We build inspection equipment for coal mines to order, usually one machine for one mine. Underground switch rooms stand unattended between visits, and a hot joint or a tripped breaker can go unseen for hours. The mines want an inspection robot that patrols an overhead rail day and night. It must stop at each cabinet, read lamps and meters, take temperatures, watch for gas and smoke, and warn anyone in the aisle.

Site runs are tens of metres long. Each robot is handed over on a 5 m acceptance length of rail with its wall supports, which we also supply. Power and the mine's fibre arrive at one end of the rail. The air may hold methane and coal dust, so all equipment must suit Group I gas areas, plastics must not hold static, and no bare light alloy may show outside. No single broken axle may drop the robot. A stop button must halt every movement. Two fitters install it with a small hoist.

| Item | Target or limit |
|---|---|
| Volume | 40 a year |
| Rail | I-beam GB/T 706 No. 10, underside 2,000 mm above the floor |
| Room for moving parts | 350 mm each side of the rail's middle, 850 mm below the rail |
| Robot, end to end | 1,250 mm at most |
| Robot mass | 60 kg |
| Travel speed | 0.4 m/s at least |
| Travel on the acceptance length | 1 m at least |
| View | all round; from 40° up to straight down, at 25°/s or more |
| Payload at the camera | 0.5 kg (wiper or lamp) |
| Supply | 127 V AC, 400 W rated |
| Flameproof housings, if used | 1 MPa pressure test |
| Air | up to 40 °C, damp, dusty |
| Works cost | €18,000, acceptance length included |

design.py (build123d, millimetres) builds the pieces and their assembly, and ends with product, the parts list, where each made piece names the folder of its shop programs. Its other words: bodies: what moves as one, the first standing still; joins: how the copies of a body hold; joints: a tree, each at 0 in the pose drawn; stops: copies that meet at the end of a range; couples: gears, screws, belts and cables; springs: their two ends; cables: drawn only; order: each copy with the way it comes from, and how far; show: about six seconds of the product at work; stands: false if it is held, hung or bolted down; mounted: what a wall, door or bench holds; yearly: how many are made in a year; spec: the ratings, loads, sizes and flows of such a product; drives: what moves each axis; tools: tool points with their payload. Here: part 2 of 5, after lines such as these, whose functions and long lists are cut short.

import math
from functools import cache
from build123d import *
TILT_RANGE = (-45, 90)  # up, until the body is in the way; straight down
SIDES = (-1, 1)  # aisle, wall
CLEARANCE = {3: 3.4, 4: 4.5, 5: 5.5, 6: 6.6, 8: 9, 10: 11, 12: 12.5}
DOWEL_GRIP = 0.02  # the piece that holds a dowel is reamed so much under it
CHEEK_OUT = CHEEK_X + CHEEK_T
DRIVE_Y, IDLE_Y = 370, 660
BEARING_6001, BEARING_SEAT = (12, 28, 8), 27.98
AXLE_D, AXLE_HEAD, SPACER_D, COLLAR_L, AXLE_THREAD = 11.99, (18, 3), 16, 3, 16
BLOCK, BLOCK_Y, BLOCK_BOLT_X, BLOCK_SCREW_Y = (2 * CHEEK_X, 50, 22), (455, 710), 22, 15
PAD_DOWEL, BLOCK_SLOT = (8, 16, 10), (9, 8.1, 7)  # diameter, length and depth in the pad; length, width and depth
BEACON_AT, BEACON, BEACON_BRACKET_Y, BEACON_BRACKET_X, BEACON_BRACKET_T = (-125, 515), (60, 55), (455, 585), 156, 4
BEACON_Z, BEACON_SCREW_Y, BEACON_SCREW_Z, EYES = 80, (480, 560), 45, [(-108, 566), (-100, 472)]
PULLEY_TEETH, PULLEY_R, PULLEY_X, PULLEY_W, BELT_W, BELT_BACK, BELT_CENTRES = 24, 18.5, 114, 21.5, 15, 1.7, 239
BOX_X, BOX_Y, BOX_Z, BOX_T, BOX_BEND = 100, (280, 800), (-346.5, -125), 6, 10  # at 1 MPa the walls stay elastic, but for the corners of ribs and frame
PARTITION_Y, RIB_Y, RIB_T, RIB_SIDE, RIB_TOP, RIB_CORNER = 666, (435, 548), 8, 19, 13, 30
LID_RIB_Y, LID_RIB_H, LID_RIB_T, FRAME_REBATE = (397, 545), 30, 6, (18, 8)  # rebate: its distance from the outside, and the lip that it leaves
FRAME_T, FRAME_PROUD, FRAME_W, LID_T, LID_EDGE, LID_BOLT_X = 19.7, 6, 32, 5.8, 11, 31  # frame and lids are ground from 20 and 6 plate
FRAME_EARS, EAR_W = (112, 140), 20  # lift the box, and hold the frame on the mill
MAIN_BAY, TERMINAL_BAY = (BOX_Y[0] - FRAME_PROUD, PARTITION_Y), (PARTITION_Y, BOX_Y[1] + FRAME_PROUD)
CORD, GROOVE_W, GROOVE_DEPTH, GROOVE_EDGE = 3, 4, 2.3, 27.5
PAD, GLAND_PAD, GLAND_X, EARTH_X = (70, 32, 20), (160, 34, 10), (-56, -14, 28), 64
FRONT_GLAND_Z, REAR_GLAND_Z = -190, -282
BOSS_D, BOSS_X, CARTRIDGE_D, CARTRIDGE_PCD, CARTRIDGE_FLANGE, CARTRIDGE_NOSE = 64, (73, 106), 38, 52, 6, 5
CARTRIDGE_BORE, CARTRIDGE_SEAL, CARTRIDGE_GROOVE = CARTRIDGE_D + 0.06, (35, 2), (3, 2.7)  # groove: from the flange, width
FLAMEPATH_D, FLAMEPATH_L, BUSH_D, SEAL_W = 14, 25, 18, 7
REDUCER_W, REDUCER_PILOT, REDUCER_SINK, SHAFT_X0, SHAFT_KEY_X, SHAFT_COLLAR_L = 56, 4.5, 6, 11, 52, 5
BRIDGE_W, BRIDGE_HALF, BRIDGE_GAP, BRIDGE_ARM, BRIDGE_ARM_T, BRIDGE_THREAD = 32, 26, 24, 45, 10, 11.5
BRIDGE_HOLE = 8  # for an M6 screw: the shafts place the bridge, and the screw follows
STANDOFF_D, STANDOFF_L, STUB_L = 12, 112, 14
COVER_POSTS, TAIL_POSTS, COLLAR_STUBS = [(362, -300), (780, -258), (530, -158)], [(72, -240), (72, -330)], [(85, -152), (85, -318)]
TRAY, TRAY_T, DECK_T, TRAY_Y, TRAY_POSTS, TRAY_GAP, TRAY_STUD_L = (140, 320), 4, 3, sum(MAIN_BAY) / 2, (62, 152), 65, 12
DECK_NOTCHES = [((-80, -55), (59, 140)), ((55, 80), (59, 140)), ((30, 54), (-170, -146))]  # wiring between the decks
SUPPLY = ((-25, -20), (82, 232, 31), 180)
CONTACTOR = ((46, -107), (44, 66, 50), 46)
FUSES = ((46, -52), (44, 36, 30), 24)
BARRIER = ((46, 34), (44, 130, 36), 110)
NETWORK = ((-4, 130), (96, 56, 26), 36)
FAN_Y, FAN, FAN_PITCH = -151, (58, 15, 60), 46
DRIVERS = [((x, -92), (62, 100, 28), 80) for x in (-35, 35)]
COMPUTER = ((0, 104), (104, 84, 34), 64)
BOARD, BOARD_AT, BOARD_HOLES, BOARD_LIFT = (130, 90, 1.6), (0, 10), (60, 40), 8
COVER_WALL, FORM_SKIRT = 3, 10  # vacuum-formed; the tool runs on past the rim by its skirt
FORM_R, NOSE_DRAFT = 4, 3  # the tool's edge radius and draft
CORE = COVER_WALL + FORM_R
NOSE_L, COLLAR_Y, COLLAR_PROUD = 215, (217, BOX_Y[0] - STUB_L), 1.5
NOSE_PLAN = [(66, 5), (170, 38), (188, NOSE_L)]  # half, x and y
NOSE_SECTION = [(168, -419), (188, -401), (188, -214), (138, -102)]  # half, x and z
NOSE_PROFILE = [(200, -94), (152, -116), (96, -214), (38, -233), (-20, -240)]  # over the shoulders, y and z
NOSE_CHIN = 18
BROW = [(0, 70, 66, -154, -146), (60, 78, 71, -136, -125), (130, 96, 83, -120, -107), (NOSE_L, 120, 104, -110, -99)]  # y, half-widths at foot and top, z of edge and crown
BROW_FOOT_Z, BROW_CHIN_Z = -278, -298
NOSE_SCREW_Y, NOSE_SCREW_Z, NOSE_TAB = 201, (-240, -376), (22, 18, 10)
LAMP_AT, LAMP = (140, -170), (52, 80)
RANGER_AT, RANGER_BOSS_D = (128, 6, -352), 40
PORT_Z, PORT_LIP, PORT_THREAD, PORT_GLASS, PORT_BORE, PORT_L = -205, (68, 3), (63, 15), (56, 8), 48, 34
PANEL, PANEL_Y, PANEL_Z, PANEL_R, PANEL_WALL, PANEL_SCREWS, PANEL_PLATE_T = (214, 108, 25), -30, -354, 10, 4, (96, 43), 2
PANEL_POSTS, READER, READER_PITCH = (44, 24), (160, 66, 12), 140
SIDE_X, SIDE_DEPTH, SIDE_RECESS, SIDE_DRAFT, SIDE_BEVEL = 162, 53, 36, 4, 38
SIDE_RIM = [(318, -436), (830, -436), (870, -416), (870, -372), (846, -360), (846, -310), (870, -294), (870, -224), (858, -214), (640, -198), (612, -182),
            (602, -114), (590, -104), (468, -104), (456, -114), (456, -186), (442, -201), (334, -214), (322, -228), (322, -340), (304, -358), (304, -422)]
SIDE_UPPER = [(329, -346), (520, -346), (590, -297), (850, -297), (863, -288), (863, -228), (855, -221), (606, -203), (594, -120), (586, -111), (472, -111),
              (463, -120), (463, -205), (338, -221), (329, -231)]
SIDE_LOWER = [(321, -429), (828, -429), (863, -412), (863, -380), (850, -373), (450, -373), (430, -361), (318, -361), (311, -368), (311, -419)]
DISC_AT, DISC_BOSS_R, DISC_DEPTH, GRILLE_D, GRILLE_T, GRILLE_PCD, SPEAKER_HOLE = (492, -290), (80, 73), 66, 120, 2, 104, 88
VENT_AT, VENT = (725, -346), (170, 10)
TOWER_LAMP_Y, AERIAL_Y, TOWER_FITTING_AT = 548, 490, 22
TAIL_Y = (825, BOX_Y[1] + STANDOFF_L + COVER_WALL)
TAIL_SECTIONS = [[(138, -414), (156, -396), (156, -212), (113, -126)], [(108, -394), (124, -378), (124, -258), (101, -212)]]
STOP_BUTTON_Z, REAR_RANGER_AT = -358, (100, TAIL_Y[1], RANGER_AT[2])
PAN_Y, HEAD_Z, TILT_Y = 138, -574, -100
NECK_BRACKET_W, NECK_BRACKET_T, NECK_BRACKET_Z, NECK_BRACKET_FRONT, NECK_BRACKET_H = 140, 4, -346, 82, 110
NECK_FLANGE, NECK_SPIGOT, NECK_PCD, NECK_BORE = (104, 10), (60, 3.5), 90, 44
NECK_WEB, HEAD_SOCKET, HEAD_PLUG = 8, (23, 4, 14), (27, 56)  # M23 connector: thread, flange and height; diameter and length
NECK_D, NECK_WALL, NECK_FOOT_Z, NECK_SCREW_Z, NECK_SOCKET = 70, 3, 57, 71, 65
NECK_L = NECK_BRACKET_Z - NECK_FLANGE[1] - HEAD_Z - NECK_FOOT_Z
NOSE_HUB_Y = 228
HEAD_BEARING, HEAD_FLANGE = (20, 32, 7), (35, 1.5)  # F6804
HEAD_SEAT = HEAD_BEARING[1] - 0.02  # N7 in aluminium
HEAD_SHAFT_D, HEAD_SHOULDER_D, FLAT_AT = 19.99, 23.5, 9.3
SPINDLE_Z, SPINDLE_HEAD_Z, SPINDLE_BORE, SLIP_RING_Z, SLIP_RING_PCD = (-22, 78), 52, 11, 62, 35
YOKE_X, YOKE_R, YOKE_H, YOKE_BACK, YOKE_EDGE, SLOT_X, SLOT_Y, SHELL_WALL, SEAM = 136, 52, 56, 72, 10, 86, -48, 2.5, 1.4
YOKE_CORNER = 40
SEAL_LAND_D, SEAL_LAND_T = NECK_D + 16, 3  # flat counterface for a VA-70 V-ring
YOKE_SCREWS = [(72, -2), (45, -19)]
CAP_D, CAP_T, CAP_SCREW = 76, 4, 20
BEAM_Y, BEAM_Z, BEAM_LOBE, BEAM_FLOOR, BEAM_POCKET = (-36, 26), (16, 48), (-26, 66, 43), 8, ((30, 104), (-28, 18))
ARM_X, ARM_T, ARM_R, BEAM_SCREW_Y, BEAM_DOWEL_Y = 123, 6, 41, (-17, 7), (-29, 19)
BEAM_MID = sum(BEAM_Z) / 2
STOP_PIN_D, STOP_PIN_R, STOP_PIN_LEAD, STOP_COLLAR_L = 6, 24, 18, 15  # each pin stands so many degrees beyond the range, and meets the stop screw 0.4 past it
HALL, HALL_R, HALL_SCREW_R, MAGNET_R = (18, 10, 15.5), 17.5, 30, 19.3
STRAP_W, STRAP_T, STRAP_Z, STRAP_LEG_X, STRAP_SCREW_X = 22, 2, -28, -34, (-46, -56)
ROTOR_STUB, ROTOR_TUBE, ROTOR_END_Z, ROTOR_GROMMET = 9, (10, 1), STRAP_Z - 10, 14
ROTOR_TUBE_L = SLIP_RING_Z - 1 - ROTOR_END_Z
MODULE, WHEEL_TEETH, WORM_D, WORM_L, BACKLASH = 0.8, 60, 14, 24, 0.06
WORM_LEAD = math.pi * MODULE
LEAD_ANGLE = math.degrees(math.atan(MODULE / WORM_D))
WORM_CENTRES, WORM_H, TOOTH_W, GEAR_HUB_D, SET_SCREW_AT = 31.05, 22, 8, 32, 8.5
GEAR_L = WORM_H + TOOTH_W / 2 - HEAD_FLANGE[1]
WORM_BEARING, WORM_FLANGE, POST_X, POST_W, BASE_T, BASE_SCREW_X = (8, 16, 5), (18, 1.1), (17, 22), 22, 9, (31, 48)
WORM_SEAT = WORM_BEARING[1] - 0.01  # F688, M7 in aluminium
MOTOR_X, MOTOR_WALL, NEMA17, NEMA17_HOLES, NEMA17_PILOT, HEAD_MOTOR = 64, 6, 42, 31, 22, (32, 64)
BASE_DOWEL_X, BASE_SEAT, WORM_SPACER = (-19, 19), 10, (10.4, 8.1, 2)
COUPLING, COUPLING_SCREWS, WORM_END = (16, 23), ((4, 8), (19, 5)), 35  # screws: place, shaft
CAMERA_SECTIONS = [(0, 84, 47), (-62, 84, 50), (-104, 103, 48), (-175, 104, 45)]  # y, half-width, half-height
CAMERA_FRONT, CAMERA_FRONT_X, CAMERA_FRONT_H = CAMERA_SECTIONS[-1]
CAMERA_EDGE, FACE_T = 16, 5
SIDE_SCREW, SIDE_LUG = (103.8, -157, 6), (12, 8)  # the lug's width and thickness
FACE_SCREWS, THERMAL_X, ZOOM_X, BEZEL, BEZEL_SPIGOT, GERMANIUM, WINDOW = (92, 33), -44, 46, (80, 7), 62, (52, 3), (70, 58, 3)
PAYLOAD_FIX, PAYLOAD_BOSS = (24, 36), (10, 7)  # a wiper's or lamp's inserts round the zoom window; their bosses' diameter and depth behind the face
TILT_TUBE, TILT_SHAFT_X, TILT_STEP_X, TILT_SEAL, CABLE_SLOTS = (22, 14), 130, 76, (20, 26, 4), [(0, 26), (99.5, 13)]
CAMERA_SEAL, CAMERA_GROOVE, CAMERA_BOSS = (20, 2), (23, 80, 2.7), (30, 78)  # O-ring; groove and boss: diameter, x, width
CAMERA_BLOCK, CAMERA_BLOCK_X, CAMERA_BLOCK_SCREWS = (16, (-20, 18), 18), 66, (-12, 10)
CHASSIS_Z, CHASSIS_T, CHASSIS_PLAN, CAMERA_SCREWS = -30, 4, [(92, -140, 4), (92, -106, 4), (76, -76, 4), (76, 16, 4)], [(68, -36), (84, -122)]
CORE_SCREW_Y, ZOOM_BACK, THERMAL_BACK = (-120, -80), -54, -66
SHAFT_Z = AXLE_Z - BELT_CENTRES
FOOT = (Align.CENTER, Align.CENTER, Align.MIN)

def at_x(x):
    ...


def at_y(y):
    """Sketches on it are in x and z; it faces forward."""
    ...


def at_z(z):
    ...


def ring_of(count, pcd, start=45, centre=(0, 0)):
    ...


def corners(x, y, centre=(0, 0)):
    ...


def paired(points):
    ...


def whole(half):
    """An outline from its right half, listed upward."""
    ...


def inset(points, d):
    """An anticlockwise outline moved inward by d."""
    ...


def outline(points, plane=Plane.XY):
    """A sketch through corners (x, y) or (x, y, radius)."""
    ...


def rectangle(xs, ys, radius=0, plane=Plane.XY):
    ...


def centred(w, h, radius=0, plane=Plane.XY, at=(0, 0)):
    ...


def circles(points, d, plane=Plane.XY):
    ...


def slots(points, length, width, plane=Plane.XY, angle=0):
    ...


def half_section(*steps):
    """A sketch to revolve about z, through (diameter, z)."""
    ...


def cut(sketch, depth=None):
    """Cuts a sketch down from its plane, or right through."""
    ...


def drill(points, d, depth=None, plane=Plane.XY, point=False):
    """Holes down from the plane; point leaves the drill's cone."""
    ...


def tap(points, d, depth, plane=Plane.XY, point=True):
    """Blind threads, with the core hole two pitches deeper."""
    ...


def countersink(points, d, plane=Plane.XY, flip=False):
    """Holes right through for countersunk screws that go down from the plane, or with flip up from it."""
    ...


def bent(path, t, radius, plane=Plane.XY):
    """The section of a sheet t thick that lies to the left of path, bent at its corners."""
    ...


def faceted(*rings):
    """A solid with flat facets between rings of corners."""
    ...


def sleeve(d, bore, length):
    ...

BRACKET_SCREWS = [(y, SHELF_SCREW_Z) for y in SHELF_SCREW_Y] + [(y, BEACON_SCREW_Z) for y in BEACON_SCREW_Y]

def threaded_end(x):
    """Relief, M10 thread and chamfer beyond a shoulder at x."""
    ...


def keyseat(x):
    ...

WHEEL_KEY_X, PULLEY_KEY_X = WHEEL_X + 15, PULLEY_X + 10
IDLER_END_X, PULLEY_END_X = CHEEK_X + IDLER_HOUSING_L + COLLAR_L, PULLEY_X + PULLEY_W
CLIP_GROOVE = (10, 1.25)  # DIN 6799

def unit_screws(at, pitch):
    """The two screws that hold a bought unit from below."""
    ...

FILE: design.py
def make_beacon_bracket():
    t, top, (front, rear) = BEACON_BRACKET_T, BEACON_Z, BEACON_BRACKET_Y
    with BuildPart() as part:
        extrude(bent([(-CHEEK_OUT, BEACON_SCREW_Z - 12), (-CHEEK_OUT, top), (-BEACON_BRACKET_X, top)], t, t, at_y(rear)), rear - front)
        plan = [(0, front), (0, rear), (-120, rear, 10), (-BEACON_BRACKET_X, BEACON_AT[1] + 18, 10), (-BEACON_BRACKET_X, BEACON_AT[1] - 18, 10), (-112, front, 10)]
        extrude(outline(plan), top, mode=Mode.INTERSECT)
        drill(BRACKET_SCREWS[2:], CLEARANCE[5], plane=Plane.YZ)
        drill([BEACON_AT], CLEARANCE[12])
        drill(EYES, CLEARANCE[8])
    return part.part


# ---------------------------------------------------------------- flameproof box
BOX_IN = BOX_X - BOX_T
CEILING_Z = BOX_Z[1] - BOX_T


def make_box_hood():
    (front, rear), (low, top) = BOX_Y, BOX_Z
    with BuildPart() as part:
        extrude(bent([(rear, low), (rear, top), (front, top), (front, low)], BOX_T, BOX_BEND, Plane.YZ), BOX_IN, both=True)
        drill([(x, FRONT_GLAND_Z) for x in GLAND_X], 22, BOX_T, at_y(front))
        drill([(x, REAR_GLAND_Z) for x in GLAND_X], 22, BOX_T, at_y(rear - BOX_T))
    return part.part


def make_box_side():
    (front, rear), (low, top), r = BOX_Y, BOX_Z, BOX_BEND + BOX_T
    with BuildPart() as part:
        extrude(outline([(front, low), (rear, low), (rear, top, r), (front, top, r)]), BOX_T)
        drill([(DRIVE_Y, SHAFT_Z)], BOSS_D + 0.4)
    return part.part


def make_partition():
    """Shuts the terminal chamber off from the main one."""
    with BuildPart() as part:
        extrude(rectangle((-BOX_IN, BOX_IN), (BOX_Z[0], CEILING_Z)), BOX_T)
        drill([(x, REAR_GLAND_Z) for x in GLAND_X], 22)
    return part.part


def make_box_rib():
    low, x = BOX_Z[0], BOX_IN - RIB_SIDE
    with BuildPart() as part:
        extrude(outline(whole([(x, CEILING_Z - RIB_TOP, RIB_CORNER), (x, low), (BOX_IN, low), (BOX_IN, CEILING_Z)])), RIB_T)
    return part.part


def bay(ys, edge, radius, plane=Plane.XY):
    """A chamber's flange outline, edge further in."""
    x = BOX_X + FRAME_PROUD - edge
    return rectangle((-x, x), (ys[0] + edge, ys[1] - edge), radius, plane)


def lid_bolts(ys, count):
    x, front, rear = BOX_X + FRAME_PROUD - LID_EDGE, ys[0] + LID_EDGE, ys[1] - LID_EDGE
    return paired([(x, front + k * (rear - front) / (count - 1)) for k in range(count)] + [(LID_BOLT_X, front), (LID_BOLT_X, rear)])


MAIN_BOLTS, TERMINAL_BOLTS = lid_bolts(MAIN_BAY, 6), lid_bolts(TERMINAL_BAY, 3)
EAR_HOLES = corners(*FRAME_EARS, (0, sum(BOX_Y) / 2))
LID_THREAD = 12.1  # leaves 3 of metal under each hole


def frame_rebate(ys):
    """It leaves the main opening's corners at full thickness, where the pressure bends the frame most."""
    return bay(ys, FRAME_REBATE[0], 50 if ys == MAIN_BAY else FRAME_W + 8 - FRAME_REBATE[0], at_z(-FRAME_REBATE[1]))


def make_flange_frame():
    """Drawn with its joint face up; outside the seal's groove runs an unbroken flamepath of 25, with 10 to the screw holes."""
    with BuildPart() as part:
        extrude(bay((MAIN_BAY[0], TERMINAL_BAY[1]), 0, 8), -FRAME_T)
        extrude(slots([(0, y) for _, y in EAR_HOLES[:2]], 2 * FRAME_EARS[0] + EAR_W, EAR_W), -FRAME_T)
        drill(EAR_HOLES, 7)
        for ys in (MAIN_BAY, TERMINAL_BAY):
            cut(bay(ys, FRAME_W, 8))
            cut(frame_rebate(ys), FRAME_T - FRAME_REBATE[1])
        tap(MAIN_BOLTS + TERMINAL_BOLTS, 8, LID_THREAD)
    return part.part


def lid(ys, bolts):
    with BuildPart() as part:
        extrude(bay(ys, 0.5, 8), -LID_T)
        cut(bay(ys, GROOVE_EDGE - GROOVE_W / 2, 15 + GROOVE_W / 2) - bay(ys, GROOVE_EDGE + GROOVE_W / 2, 15 - GROOVE_W / 2), GROOVE_DEPTH)
        drill(bolts, CLEARANCE[8])
    return part.part


def make_main_lid():
    return lid(MAIN_BAY, MAIN_BOLTS)


def make_terminal_lid():
    return lid(TERMINAL_BAY, TERMINAL_BOLTS)


def make_lid_rib():
    """Two of them keep the main lid's flamepath shut at 1 MPa."""
    with BuildPart() as part:
        extrude(outline(whole([(50, -LID_RIB_H, 20), (BOX_X, -10, 4), (BOX_X, 0)])), LID_RIB_T)
    return part.part


def make_lid_seal(ys):
    x, z = BOX_X + FRAME_PROUD - GROOVE_EDGE, CORD / 2 - GROOVE_DEPTH
    with BuildPart() as part:
        sweep(circles([(x, z)], CORD, at_y(sum(ys) / 2)), bay(ys, GROOVE_EDGE, 15, at_z(z)).wire())
    return part.part


PAD_THREAD = 13.5


def make_carriage_pad():
    with BuildPart() as part:
        extrude(centred(*PAD[:2], 8), PAD[2])
        tap(paired([(BLOCK_BOLT_X, 0)]), 10, PAD_THREAD, at_z(PAD[2]))
        drill([(0, 0)], PAD_DOWEL[0] - DOWEL_GRIP, PAD_DOWEL[2] + 0.5, at_z(PAD[2]), point=True)
    return part.part


def make_gland_pad():
    """Three M20 x 1.5 cable entries and the M8 earth screw."""
    with BuildPart() as part:
        extrude(centred(*GLAND_PAD[:2], 8), GLAND_PAD[2])
        drill([(x, 0) for x in GLAND_X], 20)
        drill([(EARTH_X, 0)], 8)
    return part.part


CARTRIDGE_SCREWS = ring_of(4, CARTRIDGE_PCD)
BOSS_L = BOSS_X[1] - BOSS_X[0]
CARTRIDGE_X = BOSS_X[0] - CARTRIDGE_NOSE
CARTRIDGE_L = CARTRIDGE_NOSE + BOSS_L + CARTRIDGE_FLANGE
SHAFT_BEARING_X = CARTRIDGE_X + CARTRIDGE_L - SEAL_W - BEARING_6001[2]
SLEEVE_L = PULLEY_X - SHAFT_BEARING_X - BEARING_6001[2]
BOSS_THREAD = 11.5
CARTRIDGE_GROOVE_Z = CARTRIDGE_L - CARTRIDGE_FLANGE - sum(CARTRIDGE_GROOVE)
REDUCER_X, OUTPUT_L = (BRIDGE_W + REDUCER_W) / 2, REDUCER_W - 2 * REDUCER_PILOT
SHAFT_CLIP_X = REDUCER_X - OUTPUT_L / 2 - SHAFT_COLLAR_L - 0.3
BRIDGE_TOP = CEILING_Z - STUB_L - SHAFT_Z


def boss_blank(bore):
    mouth = CARTRIDGE_BORE + 1.6
    with BuildPart() as part:
        revolve(half_section((bore, 0), (BOSS_D - 1, 0), (BOSS_D, 0.5), (BOSS_D, BOSS_L - 0.5), (BOSS_D - 1, BOSS_L), (mouth, BOSS_L), (bore, BOSS_L - (mouth - bore))))
    return part.part


def make_drive_boss():
    """Its holes are blind, as a flameproof wall's must be."""
    with BuildPart() as part:
        add(boss_blank(CARTRIDGE_BORE))
        tap(CARTRIDGE_SCREWS, 5, BOSS_THREAD, at_z(BOSS_L))
    return part.part


def bridge_outline():
    h, end, under = BRIDGE_HALF, BRIDGE_ARM + 11, BRIDGE_TOP - BRIDGE_ARM_T
    return outline([(-h, -h, 3), (h, -h, 3), (h, under, 9), (end, under, 2), (end, BRIDGE_TOP, 2), (12, BRIDGE_TOP, 6), (-h, h, 6)])


def bridge_gap():
    return slots([(0, -BRIDGE_HALF)], 2 * BRIDGE_HALF + BRIDGE_GAP, BRIDGE_GAP, angle=90)


def make_motor_bridge():
    """Both gear motors are bolted to it on the bench, lined up on a 12 bar through their outputs. In the box the cartridges' noses
    carry the pair, and the arm takes its torque to the ceiling. The gap lets the shafts' collars and clips in from below."""
    with BuildPart() as part:
        extrude(bridge_outline(), BRIDGE_W / 2, both=True)
        cut(bridge_gap())
        for face in (at_z(BRIDGE_W / 2), -at_z(-BRIDGE_W / 2)):
            tap(CARTRIDGE_SCREWS, 5, BRIDGE_THREAD, face)
        drill([(BRIDGE_ARM, 0)], BRIDGE_HOLE, plane=Plane.XZ)
    return part.part


def make_shaft_collar():
    return sleeve(SPACER_D, 12.2, SHAFT_COLLAR_L)


def make_shaft_cartridge():
    d, seat, step, under = CARTRIDGE_D, BEARING_SEAT, SHAFT_BEARING_X - CARTRIDGE_X, CARTRIDGE_L - CARTRIDGE_FLANGE
    with BuildPart() as part:
        revolve(half_section((BUSH_D, 0), (d - 1, 0), (d, 0.5), (d, under), (BOSS_D - 2, under), (BOSS_D - 2, CARTRIDGE_L - 0.5), (BOSS_D - 3, CARTRIDGE_L),
                             (seat + 1, CARTRIDGE_L), (seat, CARTRIDGE_L - 0.8), (seat, step), (BUSH_D + 1, step), (BUSH_D, step - 0.5)))
        cut(circles([(0, 0)], d + 2, at_z(under - CARTRIDGE_GROOVE[0])) - circles([(0, 0)], CARTRIDGE_SEAL[0], at_z(under - CARTRIDGE_GROOVE[0])), CARTRIDGE_GROOVE[1])
        drill(CARTRIDGE_SCREWS, CLEARANCE[5], CARTRIDGE_FLANGE, at_z(CARTRIDGE_L))
    return part.part


def make_flamepath_bush():
    d, bore = BUSH_D + 0.04, FLAMEPATH_D + 0.2
    with BuildPart() as part:
        revolve(half_section((bore + 0.6, 0), (d - 0.6, 0), (d, 0.6), (d, FLAMEPATH_L + 0.6), (bore, FLAMEPATH_L + 0.6), (bore, 0.3)))
    return part.part


def make_drive_shaft():
    """z is measured from the middle of the box. A clip behind the reducer keeps it in the box."""
    (groove, wide), clip = CLIP_GROOVE, SHAFT_CLIP_X
    with BuildPart() as part:
        revolve(half_section((0, SHAFT_X0), (AXLE_D - 1.6, SHAFT_X0), (AXLE_D, SHAFT_X0 + 0.8), (AXLE_D, clip - wide), (groove, clip - wide), (groove, clip), (AXLE_D, clip),
                             (AXLE_D, CARTRIDGE_X), (FLAMEPATH_D, CARTRIDGE_X), (FLAMEPATH_D, SHAFT_BEARING_X), (AXLE_D, SHAFT_BEARING_X), *threaded_end(PULLEY_END_X - 1)))
        keyseat(SHAFT_KEY_X)
        keyseat(PULLEY_KEY_X)
    return part.part


def make_seal_sleeve():
    with BuildPart() as part:
        revolve(half_section((12.04, 0), (SPACER_D - 0.8, 0), (SPACER_D, 0.8), (SPACER_D, SLEEVE_L), (12.04, SLEEVE_L)))
    return part.part


def weld_post(length):
    return half_section((0, 0), (STANDOFF_D, 0), (STANDOFF_D, length - 0.5), (STANDOFF_D - 1, length), (0, length))


def make_cover_standoff():
    with BuildPart() as part:
        revolve(weld_post(STANDOFF_L))
        tap([(0, 0)], 6, 12, at_z(STANDOFF_L))
    return part.part


def make_weld_stub():
    with BuildPart() as part:
        revolve(weld_post(STUB_L))
        drill([(0, 0)], 6)
    return part.part


def make_neck_bracket():
    """z = 0 is its underside; the bore is the pan flange's 60 H7 register."""
    x, t = NECK_BRACKET_W / 2, NECK_BRACKET_T
    front, rear = NECK_BRACKET_FRONT - PAN_Y, BOX_Y[0] - PAN_Y
    with BuildPart() as part:
        extrude(bent([(-x, NECK_BRACKET_H), (-x, 0), (x, 0), (x, NECK_BRACKET_H)], t, t, at_y(rear)), rear - front)
        extrude(outline([(front, 0), (rear, 0), (rear, NECK_BRACKET_H), (rear - 30, NECK_BRACKET_H, 10), (front, 28, 6)], Plane.YZ), x, both=True, mode=Mode.INTERSECT)
        cut(outline([(0, 18, 4), (rear - 20, 18, 6), (rear - 20, NECK_BRACKET_H - 26, 6)], Plane.YZ))
        drill([(0, 0)], NECK_SPIGOT[0])
        drill(ring_of(4, NECK_PCD), CLEARANCE[6])
        drill(paired([(40, NOSE_HUB_Y - PAN_Y)]), CLEARANCE[4])
    return part.part


LOWER_UNITS, UPPER_UNITS = (SUPPLY, CONTACTOR, FUSES, BARRIER, NETWORK), (*DRIVERS, COMPUTER)
LOWER_UNIT_SCREWS, UPPER_UNIT_SCREWS = ([p for at, _, pitch in units for p in unit_screws(at, pitch)] for units in (LOWER_UNITS, UPPER_UNITS))
LOWER_UNIT_SCREWS += paired([(FAN_PITCH / 2, FAN_Y)])


def make_lower_tray():
    """Lies flat on the main lid, on heat paste, and leads its units' heat out through it."""
    with BuildPart() as part:
        extrude(centred(*TRAY, 4), TRAY_T)
        drill(corners(*TRAY_POSTS), 8)  # clears the studs' weld flanges
        countersink(LOWER_UNIT_SCREWS, 4, flip=True)
    return part.part


def make_upper_tray():
    with BuildPart() as part:
        extrude(centred(*TRAY, 4), DECK_T)
        drill(corners(*TRAY_POSTS), CLEARANCE[6])
        drill(UPPER_UNIT_SCREWS, CLEARANCE[4])
        drill(corners(*BOARD_HOLES, BOARD_AT), 4.2)  # clinch standoffs
        cut(centred(70, 50, 8, at=BOARD_AT))  # air under the board
        for xs, ys in DECK_NOTCHES:
            cut(rectangle(xs, ys, 4))
    return part.part


def make_io_board():
    with BuildPart() as part:
        extrude(centred(*BOARD[:2], 3), BOARD[2])
        drill(corners(*BOARD_HOLES), 3.2)
    return part.part


# ---------------------------------------------------------------- covers
def padded(core, by):
    with BuildPart() as part:
        add(core)
        offset(amount=by, kind=Kind.ARC)
    return part.part


def formed(core, rim):
    """A vacuum-formed shell with rounded edges, trimmed at the plane rim. Its core lies CORE under the outside."""
    with BuildPart() as part:
        add(padded(core, CORE))
        add(padded(core, FORM_R), mode=Mode.SUBTRACT)
        split(bisect_by=rim, keep=Keep.TOP)
    return part.part


def brow_section(y, foot, top, edge, crown):
    bevel, chin = BROW_FOOT_Z - BROW_CHIN_Z, y * math.tan(math.radians(NOSE_DRAFT))
    with BuildSketch(at_y(y)) as sketch:
        with BuildLine():
            Polyline(*whole([(top - CORE, edge - CORE), (foot - CORE, BROW_FOOT_Z + 3 - chin), (foot - bevel - 3, BROW_CHIN_Z + CORE - chin)]))
            ThreePointArc((top - CORE, edge - CORE), (0, crown - CORE), (CORE - top, edge - CORE))
        make_face()
    return sketch.sketch


@cache
def nose_core():
    (_, low), (_, top), back, run = NOSE_SECTION[0], NOSE_SECTION[-1], NOSE_L + FORM_SKIRT, math.tan(math.radians(NOSE_DRAFT))
    (x0, y0), (x1, y1) = NOSE_PLAN[-2:]
    plan = whole(NOSE_PLAN[:-1] + [(x0 + (x1 - x0) * (back + 40 - y0) / (y1 - y0), back + 40)])
    levels = ((low + CORE, NOSE_CHIN - 4, 1), (low + NOSE_CHIN + 3, 0, 1), (top - CORE, 0, -1))
    knee, ridge = (Vector(p) for p in NOSE_SECTION[2:])
    roof = whole([(p.X, p.Y) for p in (knee + (knee - ridge) * 2, ridge + (ridge - knee) * 0.3)])  # the slanted flanks, drawn on past both ends
    with BuildPart() as part:
        add(faceted(*[[(x, y, z + way * (NOSE_L - y) * run) for x, y in inset(plan, CORE + d)] for z, d, way in levels]))
        add(faceted(*[[(x, y, z) for x, z in inset(roof, CORE + (NOSE_L - y) * run)] for y in (0, back + 40)]), mode=Mode.INTERSECT)
        extrude(outline(inset([(-20, low - 20), (back + CORE, low - 20), (back + CORE, NOSE_PROFILE[0][1])] + NOSE_PROFILE, CORE), Plane.YZ), 300, both=True, mode=Mode.INTERSECT)
        loft([brow_section(y, *row[1:]) for y, row in zip((CORE, *[r[0] for r in BROW[1:-1]], back), BROW)])
        for x, y, z in paired([RANGER_AT]):
            extrude(circles([(x, z)], RANGER_BOSS_D - 2 * CORE, at_y(y + CORE)), -32, taper=-6)
    return part.part


LAMP_LEAN = (Vector(NOSE_PROFILE[1]) - Vector(NOSE_PROFILE[2])).get_angle(Vector(0, 1))
FLANK_ANGLE = (Vector(NOSE_PLAN[2]) - Vector(NOSE_PLAN[1])).get_angle(Vector(0, 1))


def shoulder(s):
    """A lamp's seat on the slope beside the brow."""
    (x, z), (y0, z0) = LAMP_AT, NOSE_PROFILE[2]
    return Plane((s * x, y0 + (z - z0) * math.tan(math.radians(LAMP_LEAN)), z), x_dir=(1, 0, 0), z_dir=Vector(0, -1, 0).rotate(Axis.X, -LAMP_LEAN))


def flank(s, z):
    """A screw's seat on the nose's side."""
    x = NOSE_PLAN[2][0] - (NOSE_L - NOSE_SCREW_Y) * math.tan(math.radians(FLANK_ANGLE))
    return Plane((s * x, NOSE_SCREW_Y, z), x_dir=(0, 0, 1), z_dir=Vector(s, 0, 0).rotate(Axis.Z, -s * FLANK_ANGLE))


NOSE_SCREW_SEATS = [flank(s, z) for s in SIDES for z in NOSE_SCREW_Z]
NOSE_FRONT_Y, READER_HOLE, NECK_SLOT = NOSE_PLAN[0][1], 12, NECK_D + 6


def neck_slot(plane):
    """Lets the nose slide on past the neck."""
    return slots([(0, PAN_Y + 50)], 100 + NECK_SLOT, NECK_SLOT, plane, 90)


def make_nose():
    with BuildPart() as part:
        add(formed(nose_core(), at_y(NOSE_L)))
        drill([(0, PORT_Z)], PORT_THREAD[0] + 0.5, 20, at_y(-1))
        drill(paired([RANGER_AT[::2]]), CLEARANCE[12], 6, at_y(RANGER_AT[1]))
        drill(corners(*PANEL_POSTS, (0, PANEL_Z)), CLEARANCE[4], 6, at_y(NOSE_FRONT_Y))
        drill([(0, PANEL_Z)], READER_HOLE, 6, at_y(NOSE_FRONT_Y))
        for s in SIDES:
            drill([(0, 0)], CLEARANCE[12], 6, shoulder(s))
        for seat in NOSE_SCREW_SEATS:
            drill([(0, 0)], CLEARANCE[5], 6, seat)
        cut(neck_slot(at_z(NOSE_SECTION[0][1] + 12)), 15)
    return part.part


COLLAR_CABLE = (0, -113)


def make_collar():
    """The band behind the nose, which slides over its four tabs."""
    w, (front, rear), (wide, reach, t) = COVER_WALL, COLLAR_Y, NOSE_TAB
    rim = inset(whole(NOSE_SECTION[:-1] + [(NOSE_SECTION[-1][0] - 1.3, BROW[-1][-1])]), -COLLAR_PROUD)
    with BuildPart() as part:
        extrude(outline([(*p, 7) for p in rim], at_y(rear)), rear - front)
        chamfer(part.edges().group_by(Axis.Y)[-1], 2)
        cut(outline([(*p, 2) for p in inset(rim, 5)], at_y(front)), rear - front - w)
        for seat in NOSE_SCREW_SEATS:
            back = math.copysign(reach, seat.y_dir.Y)
            extrude(rectangle((-wide / 2, wide / 2), (-back / 2, 2 * back), 3, seat.offset(-w)), -t)
            drill([(0, 0)], 5, t, seat.offset(-w))  # M4 inserts
        drill(paired(COLLAR_STUBS), CLEARANCE[6], plane=Plane.XZ)
        cut(rectangle((-NECK_BRACKET_W / 2 - 4, NECK_BRACKET_W / 2 + 4), (NECK_BRACKET_Z - 10, FRONT_GLAND_Z + 24), 6, Plane.XZ))
        drill([COLLAR_CABLE], 14, plane=Plane.XZ)
    return part.part


def drafted(top, z1, z0, lean, wall=CORE):
    """What lies wall inside a pad whose outer face is the outline top at z1."""
    run, side = math.tan(math.radians(lean)), wall / math.cos(math.radians(lean))
    return faceted(*[[(*p, z) for p in inset(top, side - (z1 - z) * run)] for z in (z0, z1 - wall)])


@cache
def side_cover_core():
    """For the wall side: x and y are the robot's y and z, z runs outward from the rim."""
    root = SIDE_RECESS - CORE - 3
    with BuildPart() as part:
        extrude(centred(1000, 500, 0, at_z(SIDE_RECESS - CORE), DISC_AT), -80)
        for pad in (SIDE_UPPER, SIDE_LOWER):
            add(drafted(pad, SIDE_DEPTH, root, SIDE_BEVEL))
        add(drafted(SIDE_RIM, SIDE_DEPTH + 7, -FORM_SKIRT, SIDE_DRAFT), mode=Mode.INTERSECT)
        with Locations((*DISC_AT, root)):
            Cone(DISC_BOSS_R[0] - CORE, DISC_BOSS_R[1] - CORE, DISC_DEPTH - CORE - root, align=FOOT)
    return part.part


def tower_top(y):
    """A fitting's seat on the tower's drafted top, in the cover's coordinates."""
    lean = math.radians(SIDE_DRAFT)
    top = max(z for _, z in SIDE_RIM) + (SIDE_DEPTH + 7 - TOWER_FITTING_AT) * math.tan(lean)
    return Plane((y, top, TOWER_FITTING_AT), x_dir=(1, 0, 0), z_dir=(0, math.cos(lean), math.sin(lean)))


GRILLE_SCREWS = ring_of(4, GRILLE_PCD)


def side_cover(fittings):
    with BuildPart() as part:
        add(formed(side_cover_core(), Plane.XY))
        drill([DISC_AT], SPEAKER_HOLE)
        drill([(DISC_AT[0] + u, DISC_AT[1] + v) for u, v in GRILLE_SCREWS], CLEARANCE[4])
        drill(COVER_POSTS, CLEARANCE[6])
        cut(slots([VENT_AT], *VENT))
        for y in fittings:
            drill([(0, 0)], CLEARANCE[12], 8, tower_top(y).offset(2))
    return part.part


def make_wall_cover():
    return side_cover((TOWER_LAMP_Y, AERIAL_Y))


def make_aisle_cover():
    with BuildPart() as part:
        add(side_cover((TOWER_LAMP_Y,)))
        mirror(about=Plane.YZ, mode=Mode.REPLACE)
    return part.part


def make_sounder_grille():
    with BuildPart() as part:
        extrude(circles([(0, 0)], GRILLE_D), GRILLE_T)
        for k in range(8):
            cut(slots(ring_of(1, 56, 45 * k), 34, 9, angle=45 * k))
        drill(GRILLE_SCREWS, CLEARANCE[4])
    return part.part


@cache
def tail_core():
    (front, rear), (mouth, end) = TAIL_Y, (whole(section) for section in TAIL_SECTIONS)
    skin = faceted(*[[(x0 + k * (x1 - x0), front + k * (rear - front), z0 + k * (z1 - z0)) for (x0, z0), (x1, z1) in zip(mouth, end)] for k in (-(FORM_SKIRT + CORE) / (rear - front), 1)])
    with BuildPart() as part:
        add(skin)
        offset(amount=-CORE, kind=Kind.INTERSECTION)
    return part.part


def make_tail():
    with BuildPart() as part:
        add(formed(tail_core(), -at_y(TAIL_Y[0])))
        drill(paired(TAIL_POSTS), CLEARANCE[6], plane=Plane.XZ)
        drill([(x, REAR_GLAND_Z) for x in GLAND_X[:2]], 20, plane=Plane.XZ)  # grommets
        drill([(0, STOP_BUTTON_Z)], 22.5, plane=Plane.XZ)
        drill(paired([REAR_RANGER_AT[::2]]), CLEARANCE[12], plane=Plane.XZ)
    return part.part


PORT_TAIL_D, PORT_SCREW_AT = PORT_THREAD[0] - 2.5, PORT_L - 8


def make_port_bezel():
    """z runs inward from the nose's face; a lock nut on M63 x 1.5 holds it."""
    (lip, t), (d, end), (glass, deep), tail = PORT_LIP, PORT_THREAD, PORT_GLASS, PORT_TAIL_D
    with BuildPart() as part:
        revolve(half_section((glass + 1.2, -t), (lip - 2, -t), (lip, 1 - t), (lip, 0), (tail, 0), (tail, 2.5), (d, 2.5), (d, end - 1.25), (tail, end), (tail, PORT_L),
                             (PORT_BORE + 1.2, PORT_L), (PORT_BORE + 0.2, PORT_L - 0.5), (PORT_BORE + 0.2, deep + 1 - t), (glass + 0.2, deep + 1 - t), (glass + 0.2, 0.5 - t)))
        drill([(0, 0)], 5, 8, radial(0, tail / 2, PORT_SCREW_AT))
    return part.part


def panel_pocket():
    x, y, (u, v) = PANEL[0] / 2 - PANEL_WALL, PANEL[1] / 2 - PANEL_WALL, (c - 7 for c in PANEL_SCREWS)
    return [(u, -y, 5.5), (u, -v, 3), (x, -v, 5.5), (x, v, 5.5), (u, v, 3), (u, y, 5.5)]


def make_white_panel():
    """Radome of the tag reader; z = 0 is its open back."""
    with BuildPart() as part:
        extrude(centred(*PANEL[:2], PANEL_R), PANEL[2])
        chamfer(part.edges().group_by(Axis.Z)[-1], 2.5)
        extrude(outline(whole(panel_pocket())), PANEL[2] - PANEL_WALL, mode=Mode.SUBTRACT)
        tap(corners(*PANEL_SCREWS), 4, 11, -Plane.XY)
    return part.part


PANEL_POST_L = NOSE_FRONT_Y - PANEL_Y - PANEL_PLATE_T


def make_panel_spacer():
    with BuildPart() as part:
        extrude(circles([(0, 0)], 12), PANEL_POST_L)
        tap([(0, 0)], 4, 11, at_z(PANEL_POST_L))
        tap([(0, 0)], 4, 11, -Plane.XY)
    return part.part


def make_panel_plate():
    with BuildPart() as part:
        extrude(centred(PANEL[0] - 4, PANEL[1] - 4, PANEL_R - 2), PANEL_PLATE_T)
        drill(corners(*PANEL_SCREWS) + corners(*PANEL_POSTS) + paired([(READER_PITCH / 2, 0)]), CLEARANCE[4])
        drill([(0, 0)], READER_HOLE)
    return part.part


# ---------------------------------------------------------------- pan-tilt head
def make_neck_flange():
    """Four M6 on a 90 circle round a 60 spigot; z = 0 bears on the bracket. Its web takes the head's socket."""
    (d, t), (spigot, h), seat = NECK_FLANGE, NECK_SPIGOT, NECK_D - 2 * NECK_WALL - 0.4
    with BuildPart() as part:
        revolve(half_section((20, h), (spigot - 1.04, h), (spigot - 0.04, h - 0.5), (spigot - 0.04, 0), (d, 0), (d, 0.5 - t), (d - 1, -t), (seat, -t), (seat, -t - 2.5), (seat - 1, -t - 3), (NECK_BORE, -t - 3), (NECK_BORE, h - NECK_WEB), (20, h - NECK_WEB)))
        drill(ring_of(4, NECK_PCD), 6)
    return part.part


def radial(angle, radius, z):
    """A plane that faces outward on a round piece."""
    way = Vector(1, 0, 0).rotate(Axis.Z, angle)
    return Plane(way * radius + Vector(0, 0, z), x_dir=(0, 0, 1), z_dir=way)


NECK_SCREW_ANGLES = (90, 210, 330)


def make_neck_tube():
    bore, deep = NECK_D - 2 * NECK_WALL, SPINDLE_Z[1] - NECK_FOOT_Z
    with BuildPart() as part:
        revolve(half_section((NECK_SOCKET + 1, 0), (NECK_D, 0), (NECK_D, NECK_L), (bore, NECK_L), (bore, deep), (NECK_SOCKET, deep), (NECK_SOCKET, 0.5)))
        for angle in NECK_SCREW_ANGLES:
            drill([(0, 0)], CLEARANCE[5], 6, radial(angle, NECK_D / 2, NECK_SCREW_Z - NECK_FOOT_Z))
    return part.part


GEAR_Z = BEAM_Z[0] - HEAD_FLANGE[1]
SPINDLE_SPACER_L = BEAM_Z[1] + HEAD_FLANGE[1] - GEAR_Z - 2 * HEAD_BEARING[2]
SLIP_RING_SCREWS = ring_of(3, SLIP_RING_PCD, 30)

def make_pan_spindle():
    """Stands still in the neck; the yoke turns round it. M20 x 1 at the lower end."""
    (low, top), d, head, shoulder, thread = SPINDLE_Z, HEAD_SHAFT_D, NECK_SOCKET - 0.05, BEAM_Z[1] + HEAD_FLANGE[1], GEAR_Z - GEAR_L + 1
    with BuildPart() as part:
        revolve(half_section((SPINDLE_BORE, low), (d - 2, low), (d, low + 1), (d, thread), (18.4, thread), (18.4, thread + 2), (d, thread + 2), (d, shoulder), (HEAD_SHOULDER_D, shoulder), (HEAD_SHOULDER_D, SPINDLE_HEAD_Z),
                             (head, SPINDLE_HEAD_Z), (head, top - 0.8), (head - 1.6, top), (48, top), (48, SLIP_RING_Z), (SPINDLE_BORE, SLIP_RING_Z)))
        extrude(centred(8, 30, 0, radial(180, FLAT_AT, GEAR_Z - SET_SCREW_AT)), 3, mode=Mode.SUBTRACT)
        for angle in NECK_SCREW_ANGLES:
            drill([(0, 0)], 5, 10, radial(angle, NECK_SOCKET / 2, NECK_SCREW_Z))
        drill(SLIP_RING_SCREWS, 4)
    return part.part


def make_spindle_spacer():
    return sleeve(HEAD_SHOULDER_D, 20.2, SPINDLE_SPACER_L)


def beam_plan():
    (front, rear), (left, right, lobe) = BEAM_Y, BEAM_LOBE
    return [(-ARM_X, front), (ARM_X, front), (ARM_X, rear), (right + 10, rear, 10), (right, lobe, 5), (left, lobe, 5), (left - 10, rear, 10), (-ARM_X, rear)]


def make_yoke_beam():
    (low, top), (xs, ys), bore = BEAM_Z, BEAM_POCKET, HEAD_SEAT
    with BuildPart() as part:
        extrude(outline(beam_plan(), at_z(low)), top - low)
        for s in SIDES:
            cut(rectangle((s * xs[0], s * xs[1]), ys, 7, at_z(top)), top - low - BEAM_FLOOR)
            end = Plane((s * ARM_X, 0, BEAM_MID), x_dir=(0, 1, 0), z_dir=(s, 0, 0))
            tap([(y, 0) for y in BEAM_SCREW_Y], 5, 11.5, end)
            drill([(y, 0) for y in BEAM_DOWEL_Y], 4 - DOWEL_GRIP, 7.5, end, point=True)
        drill([(0, 0)], bore)
        drill(paired(YOKE_SCREWS), CLEARANCE[4])
        drill([(x, WORM_CENTRES) for x in BASE_SCREW_X], CLEARANCE[5])
        drill([(x, WORM_CENTRES) for x in BASE_DOWEL_X], 4 - DOWEL_GRIP)
        drill([(x, WORM_CENTRES) for x in BASE_SCREW_X], 10, top - low - BASE_SEAT, at_z(top))
        drill([(x, WORM_CENTRES) for x in BASE_DOWEL_X], 6, top - low - BASE_SEAT, at_z(top))
        drill([(x, 0) for x in STRAP_SCREW_X], 3)
        tap([(0, 0)], 3, 7, Plane((0, -HALL_SCREW_R, low), z_dir=(0, 0, -1)))
    return part.part


CAP_SCREWS = corners(CAP_SCREW, CAP_SCREW)
STOP_PINS = [ring_of(1, 2 * STOP_PIN_R, 180 + end + s * STOP_PIN_LEAD)[0] for s, end in zip(SIDES, TILT_RANGE)]


def make_arm_plate():
    """The origin is on the tilt axis; x runs back toward the beam."""
    r, back = ARM_R, BEAM_Y[1] - TILT_Y
    with BuildPart() as part:
        extrude(outline([(-r, -r, r - 1), (MOTOR_X, -r, 10), (MOTOR_X + 20, BEAM_Z[0] - 4, 10), (back, BEAM_Z[0] - 4, 4), (back, BEAM_Z[1] - 3, 4), (45, BEAM_Z[1] - 3, 10), (30, r, 10), (-r, r, r - 1)]), ARM_T)
        drill([(0, 0)], HEAD_SEAT)
        drill([(y - TILT_Y, BEAM_MID) for y in BEAM_SCREW_Y] + [(x, -WORM_CENTRES) for x in BASE_SCREW_X], CLEARANCE[5])
        drill([(y - TILT_Y, BEAM_MID) for y in BEAM_DOWEL_Y], 4.02)
        drill([(x, -WORM_CENTRES) for x in BASE_DOWEL_X], 4 - DOWEL_GRIP)
        drill(STOP_PINS, STOP_PIN_D - DOWEL_GRIP)
        drill(CAP_SCREWS + [(0, HALL_SCREW_R)], 3)
    return part.part


NEMA17_SCREWS = corners(NEMA17_HOLES / 2, NEMA17_HOLES / 2, (0, WORM_H))


def bracket_plan(radius):
    back, w, wall, half = -POST_X[1], POST_W / 2, MOTOR_X - MOTOR_WALL, NEMA17 / 2
    return [(back, -w), (wall, -w, radius), (wall, -half), (MOTOR_X, -half), (MOTOR_X, half), (wall, half), (wall, w, radius), (back, w)]


def make_worm_bracket():
    """The worm lies along x with its middle over the origin; the wall takes a NEMA 17 motor. Two dowels under the worm fix the mesh."""
    (inner, outer), wall, top = POST_X, MOTOR_X - MOTOR_WALL, WORM_H + POST_W / 2
    with BuildPart() as part:
        extrude(outline(bracket_plan(2)), WORM_H + NEMA17 / 2)
        extrude(centred(2 * inner, 60, 0, at_z(BASE_T)), 60, mode=Mode.SUBTRACT)
        extrude(rectangle((outer, wall), (-30, 30), 0, at_z(BASE_T)), 60, mode=Mode.SUBTRACT)
        extrude(centred(2 * outer, 60, 0, at_z(top)), 60, mode=Mode.SUBTRACT)
        drill([(0, WORM_H)], WORM_SEAT, plane=Plane.YZ)
        drill([(0, WORM_H)], NEMA17_PILOT + 0.05, MOTOR_WALL, at_x(MOTOR_X))
        drill(NEMA17_SCREWS, CLEARANCE[3], MOTOR_WALL, at_x(MOTOR_X))
        drill([(x, 0) for x in BASE_SCREW_X], 5, BASE_T, at_z(BASE_T))
        drill([(x, 0) for x in BASE_DOWEL_X], 4.02, 7, -Plane.XY, point=True)
    return part.part


WORM_JOURNAL, WORM_CLIP = 7.99, (7, 0.95)  # DIN 6799
WORM_FAR = POST_X[1] + WORM_FLANGE[1]
WORM_SHOULDER, WORM_CLIP_X = WORM_FAR - WORM_BEARING[2] - 0.3, WORM_FAR + WORM_SPACER[2]
WORM_THREAD, COUPLING_X = (0.5 - WORM_FAR, -1 - WORM_FAR, -8.5 - WORM_FAR), WORM_CLIP_X + 2  # M6: shoulder, end of the relief, tip


def worm_blank():
    """A lock nut at the far end draws the clip and its spacer up to the inner rings, until no end float is left."""
    d, tip, end, (groove, wide), clip, (step, relief, last) = WORM_JOURNAL, WORM_D + 2 * MODULE, WORM_L / 2, WORM_CLIP, WORM_CLIP_X - 0.05, WORM_THREAD
    half = [(tip, end - 2), (tip - 4, end), (10, end), (10, WORM_SHOULDER), (d, WORM_SHOULDER)]
    with BuildPart() as part:
        revolve(half_section((0, last), (4.6, last), (6, last + 0.7), (6, relief), (4.6, relief), (4.6, step), (d - 0.6, step), (d, step + 0.3), *[(u, -z) for u, z in half[::-1]], *half,
                             (d, clip), (groove, clip), (groove, clip + wide), (d, clip + wide), (d, WORM_END - 0.5), (d - 1, WORM_END), (0, WORM_END)))
    return part.part


def make_worm_spacer():
    """Bears on the inner ring only, and keeps the clip off the outer one."""
    return sleeve(*WORM_SPACER)


def worm_gap(radius):
    """Width of the worm's groove at a radius."""
    return WORM_LEAD / 2 + 2 * (radius - WORM_D / 2) * math.tan(math.radians(20))


WORM_ROOT = WORM_D / 2 - 1.25 * MODULE


def make_worm():
    """One start, right-handed; its lead angle of 3.3 degrees locks it. It is run in with its wheel, and packed with polyglycol worm grease."""
    over = WORM_D / 2 + MODULE + 0.2
    groove = outline([(r, s * worm_gap(r) / 2) for r, s in ((WORM_ROOT, -1), (over, -1), (over, 1), (WORM_ROOT, 1))], Plane.XZ)
    turn = sweep(groove, Helix(WORM_LEAD, WORM_LEAD, WORM_D / 2), is_frenet=True)
    with BuildPart() as part:
        add(Rot(0, 0, 90) * worm_blank())
        for k in range(-6, 6):
            add(Pos(0, 0, k * WORM_LEAD) * turn, mode=Mode.SUBTRACT)
    return part.part


def hub_profile(length):
    bore = HEAD_BEARING[0] + 0.02
    return [(bore, length - 0.5), (bore, 0.5), (bore + 1, 0), (HEAD_SHOULDER_D, 0), (HEAD_SHOULDER_D, 2), (GEAR_HUB_D, 2)], (bore + 1, length)


GEAR_PITCH_R = MODULE * WHEEL_TEETH / 2 / math.cos(math.radians(LEAD_ANGLE))


def worm_wheel_blank():
    start, end = hub_profile(GEAR_L)
    tip = 2 * (GEAR_PITCH_R + MODULE)
    with BuildPart() as part:
        revolve(half_section(*start, (GEAR_HUB_D, GEAR_L - TOOTH_W), (tip, GEAR_L - TOOTH_W), (tip, GEAR_L), end))
    return part.part


def teeth_outline(z, turn):
    """Involute teeth, one of them centred on the angle turn."""
    base = GEAR_PITCH_R * math.cos(math.radians(20))
    involute = lambda r: math.tan(math.acos(base / r)) - math.acos(base / r)
    half = lambda r: (WORM_LEAD / 2 - BACKLASH) / (2 * GEAR_PITCH_R) + involute(GEAR_PITCH_R) - involute(r)
    radii = [GEAR_PITCH_R + k * MODULE for k in (-1.25, 0, 1)]
    flanks = [(r, -half(r)) for r in radii] + [(r, half(r)) for r in radii[::-1]]
    spots = [(r, a + turn + k * 2 * math.pi / WHEEL_TEETH) for k in range(WHEEL_TEETH) for r, a in flanks]
    return Wire.make_polygon([(r * math.cos(a), r * math.sin(a), z) for r, a in spots])


def make_worm_wheel():
    twist, face = TOOTH_W / 2 * math.tan(math.radians(LEAD_ANGLE)) / GEAR_PITCH_R, GEAR_L - TOOTH_W
    with BuildPart() as part:
        add(Solid.make_loft([teeth_outline(face, -twist), teeth_outline(GEAR_L, twist)], ruled=True))
        drill([(0, 0)], GEAR_HUB_D - 2)
        start, end = hub_profile(GEAR_L)
        revolve(half_section(*start, (GEAR_HUB_D, GEAR_L), end))
        drill([(0, 0)], 5, 8, radial(0, GEAR_HUB_D / 2, SET_SCREW_AT))
        drill([(0, -MAGNET_R)], 4.1, 2, at_z(face + 2))  # home magnet
    return part.part


def make_stop_collar():
    start, end = hub_profile(STOP_COLLAR_L)
    with BuildPart() as part:
        revolve(half_section(*start, (GEAR_HUB_D, STOP_COLLAR_L), end))
        drill([(0, 0)], 5, 8, radial(0, GEAR_HUB_D / 2, SET_SCREW_AT))
    return part.part


GEAR_X = ARM_X - HEAD_FLANGE[1]
TILT_FLATS = [(s * x, depth) for s in SIDES for x, depth in ((GEAR_X - SET_SCREW_AT, FLAT_AT), (CAMERA_BLOCK_X, FLAT_AT + 1))]


def make_tilt_shaft():
    """Hollow, for the cameras' wiring; its flats and slots face +x."""
    (d, bore), end, step = TILT_TUBE, TILT_SHAFT_X, TILT_STEP_X
    half = [(d, step), (HEAD_SHAFT_D, step), (HEAD_SHAFT_D, end - 1), (HEAD_SHAFT_D - 1.2, end), (bore, end)]
    with BuildPart() as part:
        revolve(half_section(*[(u, -z) for u, z in half[::-1]], *half))
        for z, flat in TILT_FLATS:
            extrude(centred(8, 30, 0, radial(0, flat, z)), 3, mode=Mode.SUBTRACT)
        for z, length in CABLE_SLOTS:
            cut(slots([(0, 0)], length, 9, radial(0, d / 2, z)), d / 2)
    return part.part


def make_rotor_tube():
    """Is glued on the slip ring's rotor and leads its wires through the spindle."""
    return sleeve(ROTOR_TUBE[0], ROTOR_TUBE[0] - 2 * ROTOR_TUBE[1], ROTOR_TUBE_L)


def make_rotor_strap():
    """Turns the rotor's tube with the yoke, through a grommet that spares the slip ring's bearings."""
    foot, tongue = BEAM_Z[0] - STRAP_T, STRAP_Z - STRAP_T
    with BuildPart() as part:
        extrude(bent([(STRAP_SCREW_X[1] - 6, foot), (STRAP_LEG_X, foot), (STRAP_LEG_X, tongue), (12, tongue)], STRAP_T, STRAP_T, Plane.XZ), STRAP_W / 2, both=True)
        drill([(x, 0) for x in STRAP_SCREW_X], CLEARANCE[3])
        drill([(0, 0)], ROTOR_GROMMET)
    return part.part


@cache
def yoke_body(w):
    """The yoke's outside, or with w its inside."""
    h, r = YOKE_H - w, YOKE_R - w
    upper = [(YOKE_BACK - w, h - 8), (30, h), (-58, h), (TILT_Y - r / 10, r)]
    with BuildPart() as plan:  # rounds the rear corners
        extrude(outline(whole([(YOKE_X - w + 1, -200), (YOKE_X - w + 1, YOKE_BACK - w + 1, YOKE_CORNER + 2 - w)])), h + 1, both=True)
        fillet(plan.edges().filter_by(Plane.XY), YOKE_EDGE - w)
    with BuildPart() as part:
        with BuildSketch(Plane.YZ):
            with BuildLine():
                back = FilletPolyline(*upper[::-1], *[(y, -z) for y, z in upper], radius=18 - w)
                TangentArc(back @ 0, back @ 1, tangent=-(back % 0))
            make_face()
        extrude(amount=YOKE_X - w, both=True)
        fillet([e for f in part.faces().filter_by(Axis.X) for e in f.edges()], YOKE_EDGE - w)
        add(plan.part, mode=Mode.INTERSECT)
        cut(rectangle((-SLOT_X - w, SLOT_X + w), (-200, SLOT_Y + w)))
    return part.part


def yoke_shell(side):
    """side 1 is the upper shell. Four screws clamp the beam between the two."""
    w, (_, seal, wide) = SHELL_WALL, TILT_SEAL
    seat, skin = (BEAM_Z[0] + BEAM_FLOOR if side > 0 else BEAM_Z[0]), side * (YOKE_H - 1)
    with BuildPart() as part:
        add(yoke_body(0))
        add(yoke_body(w), mode=Mode.SUBTRACT)
        for s in SIDES:
            inner, outer = (Plane((s * x, TILT_Y, 0), x_dir=(0, 1, 0), z_dir=(s, 0, 0)) for x in (SLOT_X + 1, ARM_X + ARM_T))
            extrude(circles([(0, 0)], seal + 6, inner), wide + 1.5)
            drill([(0, 0)], seal, wide + 0.3, inner.offset(wide + 0.3))
            drill([(0, 0)], HEAD_BEARING[0] + 3, 20, inner.offset(10))
            extrude(circles(CAP_SCREWS, 9, outer), YOKE_X - ARM_X - ARM_T - 1)
            drill(CAP_SCREWS, CLEARANCE[3], 10, outer.offset(10))
        split(bisect_by=at_z(side * SEAM / 2), keep=Keep.TOP if side > 0 else Keep.BOTTOM)
        extrude(circles(paired(YOKE_SCREWS), 13, at_z(seat)), skin - seat)
        if side > 0:
            drill(paired(YOKE_SCREWS), 5, 10, at_z(seat + 10))  # M4 inserts
            extrude(circles([(0, 0)], SEAL_LAND_D, at_z(YOKE_H)), -SEAL_LAND_T)
            drill([(0, 0)], NECK_SOCKET + 1.5)
        else:
            drill(paired(YOKE_SCREWS), CLEARANCE[4])
            drill(paired(YOKE_SCREWS), 8.5, 80, at_z(seat - 5))
    return part.part


def make_yoke_upper_shell():
    return yoke_shell(1)


def make_yoke_lower_shell():
    return yoke_shell(-1)


def make_tilt_cap():
    with BuildPart() as part:
        revolve(half_section((0, 0), (CAP_D, 0), (CAP_D, CAP_T - 2), (CAP_D - 4, CAP_T), (44, CAP_T), (40, CAP_T + 2), (0, CAP_T + 2)))
        drill(CAP_SCREWS, CLEARANCE[3])
    return part.part


def make_camera_block():
    """x and y are the camera's y and z."""
    t, (front, rear), top = CAMERA_BLOCK
    with BuildPart() as part:
        extrude(outline([(front, CHASSIS_Z), (rear, CHASSIS_Z), (rear, top, 10), (front, top, 10)]), t / 2, both=True)
        drill([(0, 0)], TILT_TUBE[0] + 0.1)
        drill([(0, 0)], 5, -front, Plane((front, 0, 0), z_dir=(-1, 0, 0)))
        tap([(y, 0) for y in CAMERA_BLOCK_SCREWS], 4, 10, at_y(CHASSIS_Z))
    return part.part


CHASSIS_SCREWS = paired([(CAMERA_BLOCK_X, y) for y in CAMERA_BLOCK_SCREWS]) + [(x, y) for x in (THERMAL_X, ZOOM_X) for y in CORE_SCREW_Y]


def make_camera_chassis():
    with BuildPart() as part:
        extrude(outline(whole(CHASSIS_PLAN)), -CHASSIS_T)
        drill(CHASSIS_SCREWS + paired(CAMERA_SCREWS), CLEARANCE[4])
        cut(rectangle((-48, 48), (-50, 4), 10))
    return part.part


@cache
def camera_body(w):
    """The camera housing's outside, or with w its inside: a drum between the arms, which widens ahead of them."""
    sections = [centred(2 * (x - w), 2 * (z - w), CAMERA_EDGE - w, at_y(y)) for y, x, z in CAMERA_SECTIONS]
    with BuildPart() as part:
        loft(sections, ruled=True)
        revolve(sections[0] & rectangle((-200, 200), (-200, 0), 0, Plane.XZ), Axis.X, 180)
    return part.part


SIDE_LUG_X = SIDE_SCREW[0] - SHELL_WALL - 0.3


def camera_shell(side):
    """side 1 is the upper shell. Four screws clamp the chassis between the two."""
    seat, lugs = CHASSIS_Z - CHASSIS_T * (side < 0), paired([(FACE_SCREWS[0], side * FACE_SCREWS[1])])
    (_, y, z), (wide, thick), x = SIDE_SCREW, SIDE_LUG, SIDE_LUG_X
    lug = [(x + 1, -thick - 6), (x + 1, -2), (x, -2), (x, z + 4), (x - 1, z + 5), (x - thick, z + 5), (x - thick, -5)]
    with BuildPart() as room:
        add(camera_body(SHELL_WALL))
        extrude(circles(paired(CAMERA_SCREWS), 13, at_z(seat)), side * 90, mode=Mode.SUBTRACT)
        extrude(circles(lugs, 18, at_y(CAMERA_FRONT)), -12, mode=Mode.SUBTRACT)
        for s in SIDES:
            extrude(circles([(0, 0)], CAMERA_BOSS[0], at_x(s * CAMERA_BOSS[1])), s * 10, mode=Mode.SUBTRACT)
    with BuildPart() as part:
        add(camera_body(0))
        add(room.part, mode=Mode.SUBTRACT)
        split(bisect_by=at_z(side * SEAM / 2), keep=Keep.TOP if side > 0 else Keep.BOTTOM)
        drill([(0, 0)], HEAD_BEARING[0] + 0.6, plane=Plane.YZ)
        for s in SIDES:
            extrude(circles([(0, 0)], CAMERA_GROOVE[0], at_x(s * CAMERA_GROOVE[1])), s * CAMERA_GROOVE[2], mode=Mode.SUBTRACT)
        drill(lugs, 4, 8, at_y(CAMERA_FRONT))  # M3 inserts
        if side > 0:
            extrude(circles(paired(CAMERA_SCREWS), 13, at_z(seat)), 1 - seat)
            drill(paired(CAMERA_SCREWS), 5, 10, at_z(seat + 10))  # M4 inserts
            drill([SIDE_SCREW[1:]], CLEARANCE[3], plane=Plane.YZ)
        else:
            for s in SIDES:  # the side screws' lugs, with M3 inserts
                extrude(outline([(s * u, v) for u, v in lug], at_y(y)), wide / 2, both=True)
                drill([(0, 0)], 4, thick, Plane((s * SIDE_LUG_X, y, z), z_dir=(s, 0, 0)))
            drill(paired(CAMERA_SCREWS), CLEARANCE[4])
            drill(paired(CAMERA_SCREWS), 8.5, 30, at_z(seat - 3))
    return part.part


def make_camera_upper_shell():
    return camera_shell(1)


def make_camera_lower_shell():
    return camera_shell(-1)


def face_rim():
    """Where the shells' walls meet the face plate."""
    x, z, w = 2 * CAMERA_FRONT_X, 2 * CAMERA_FRONT_H, SHELL_WALL
    return centred(x, z, CAMERA_EDGE) - centred(x - 2 * w, z - 2 * w, CAMERA_EDGE - w)


PAYLOAD_POINTS = corners(*PAYLOAD_FIX, (ZOOM_X, 0))
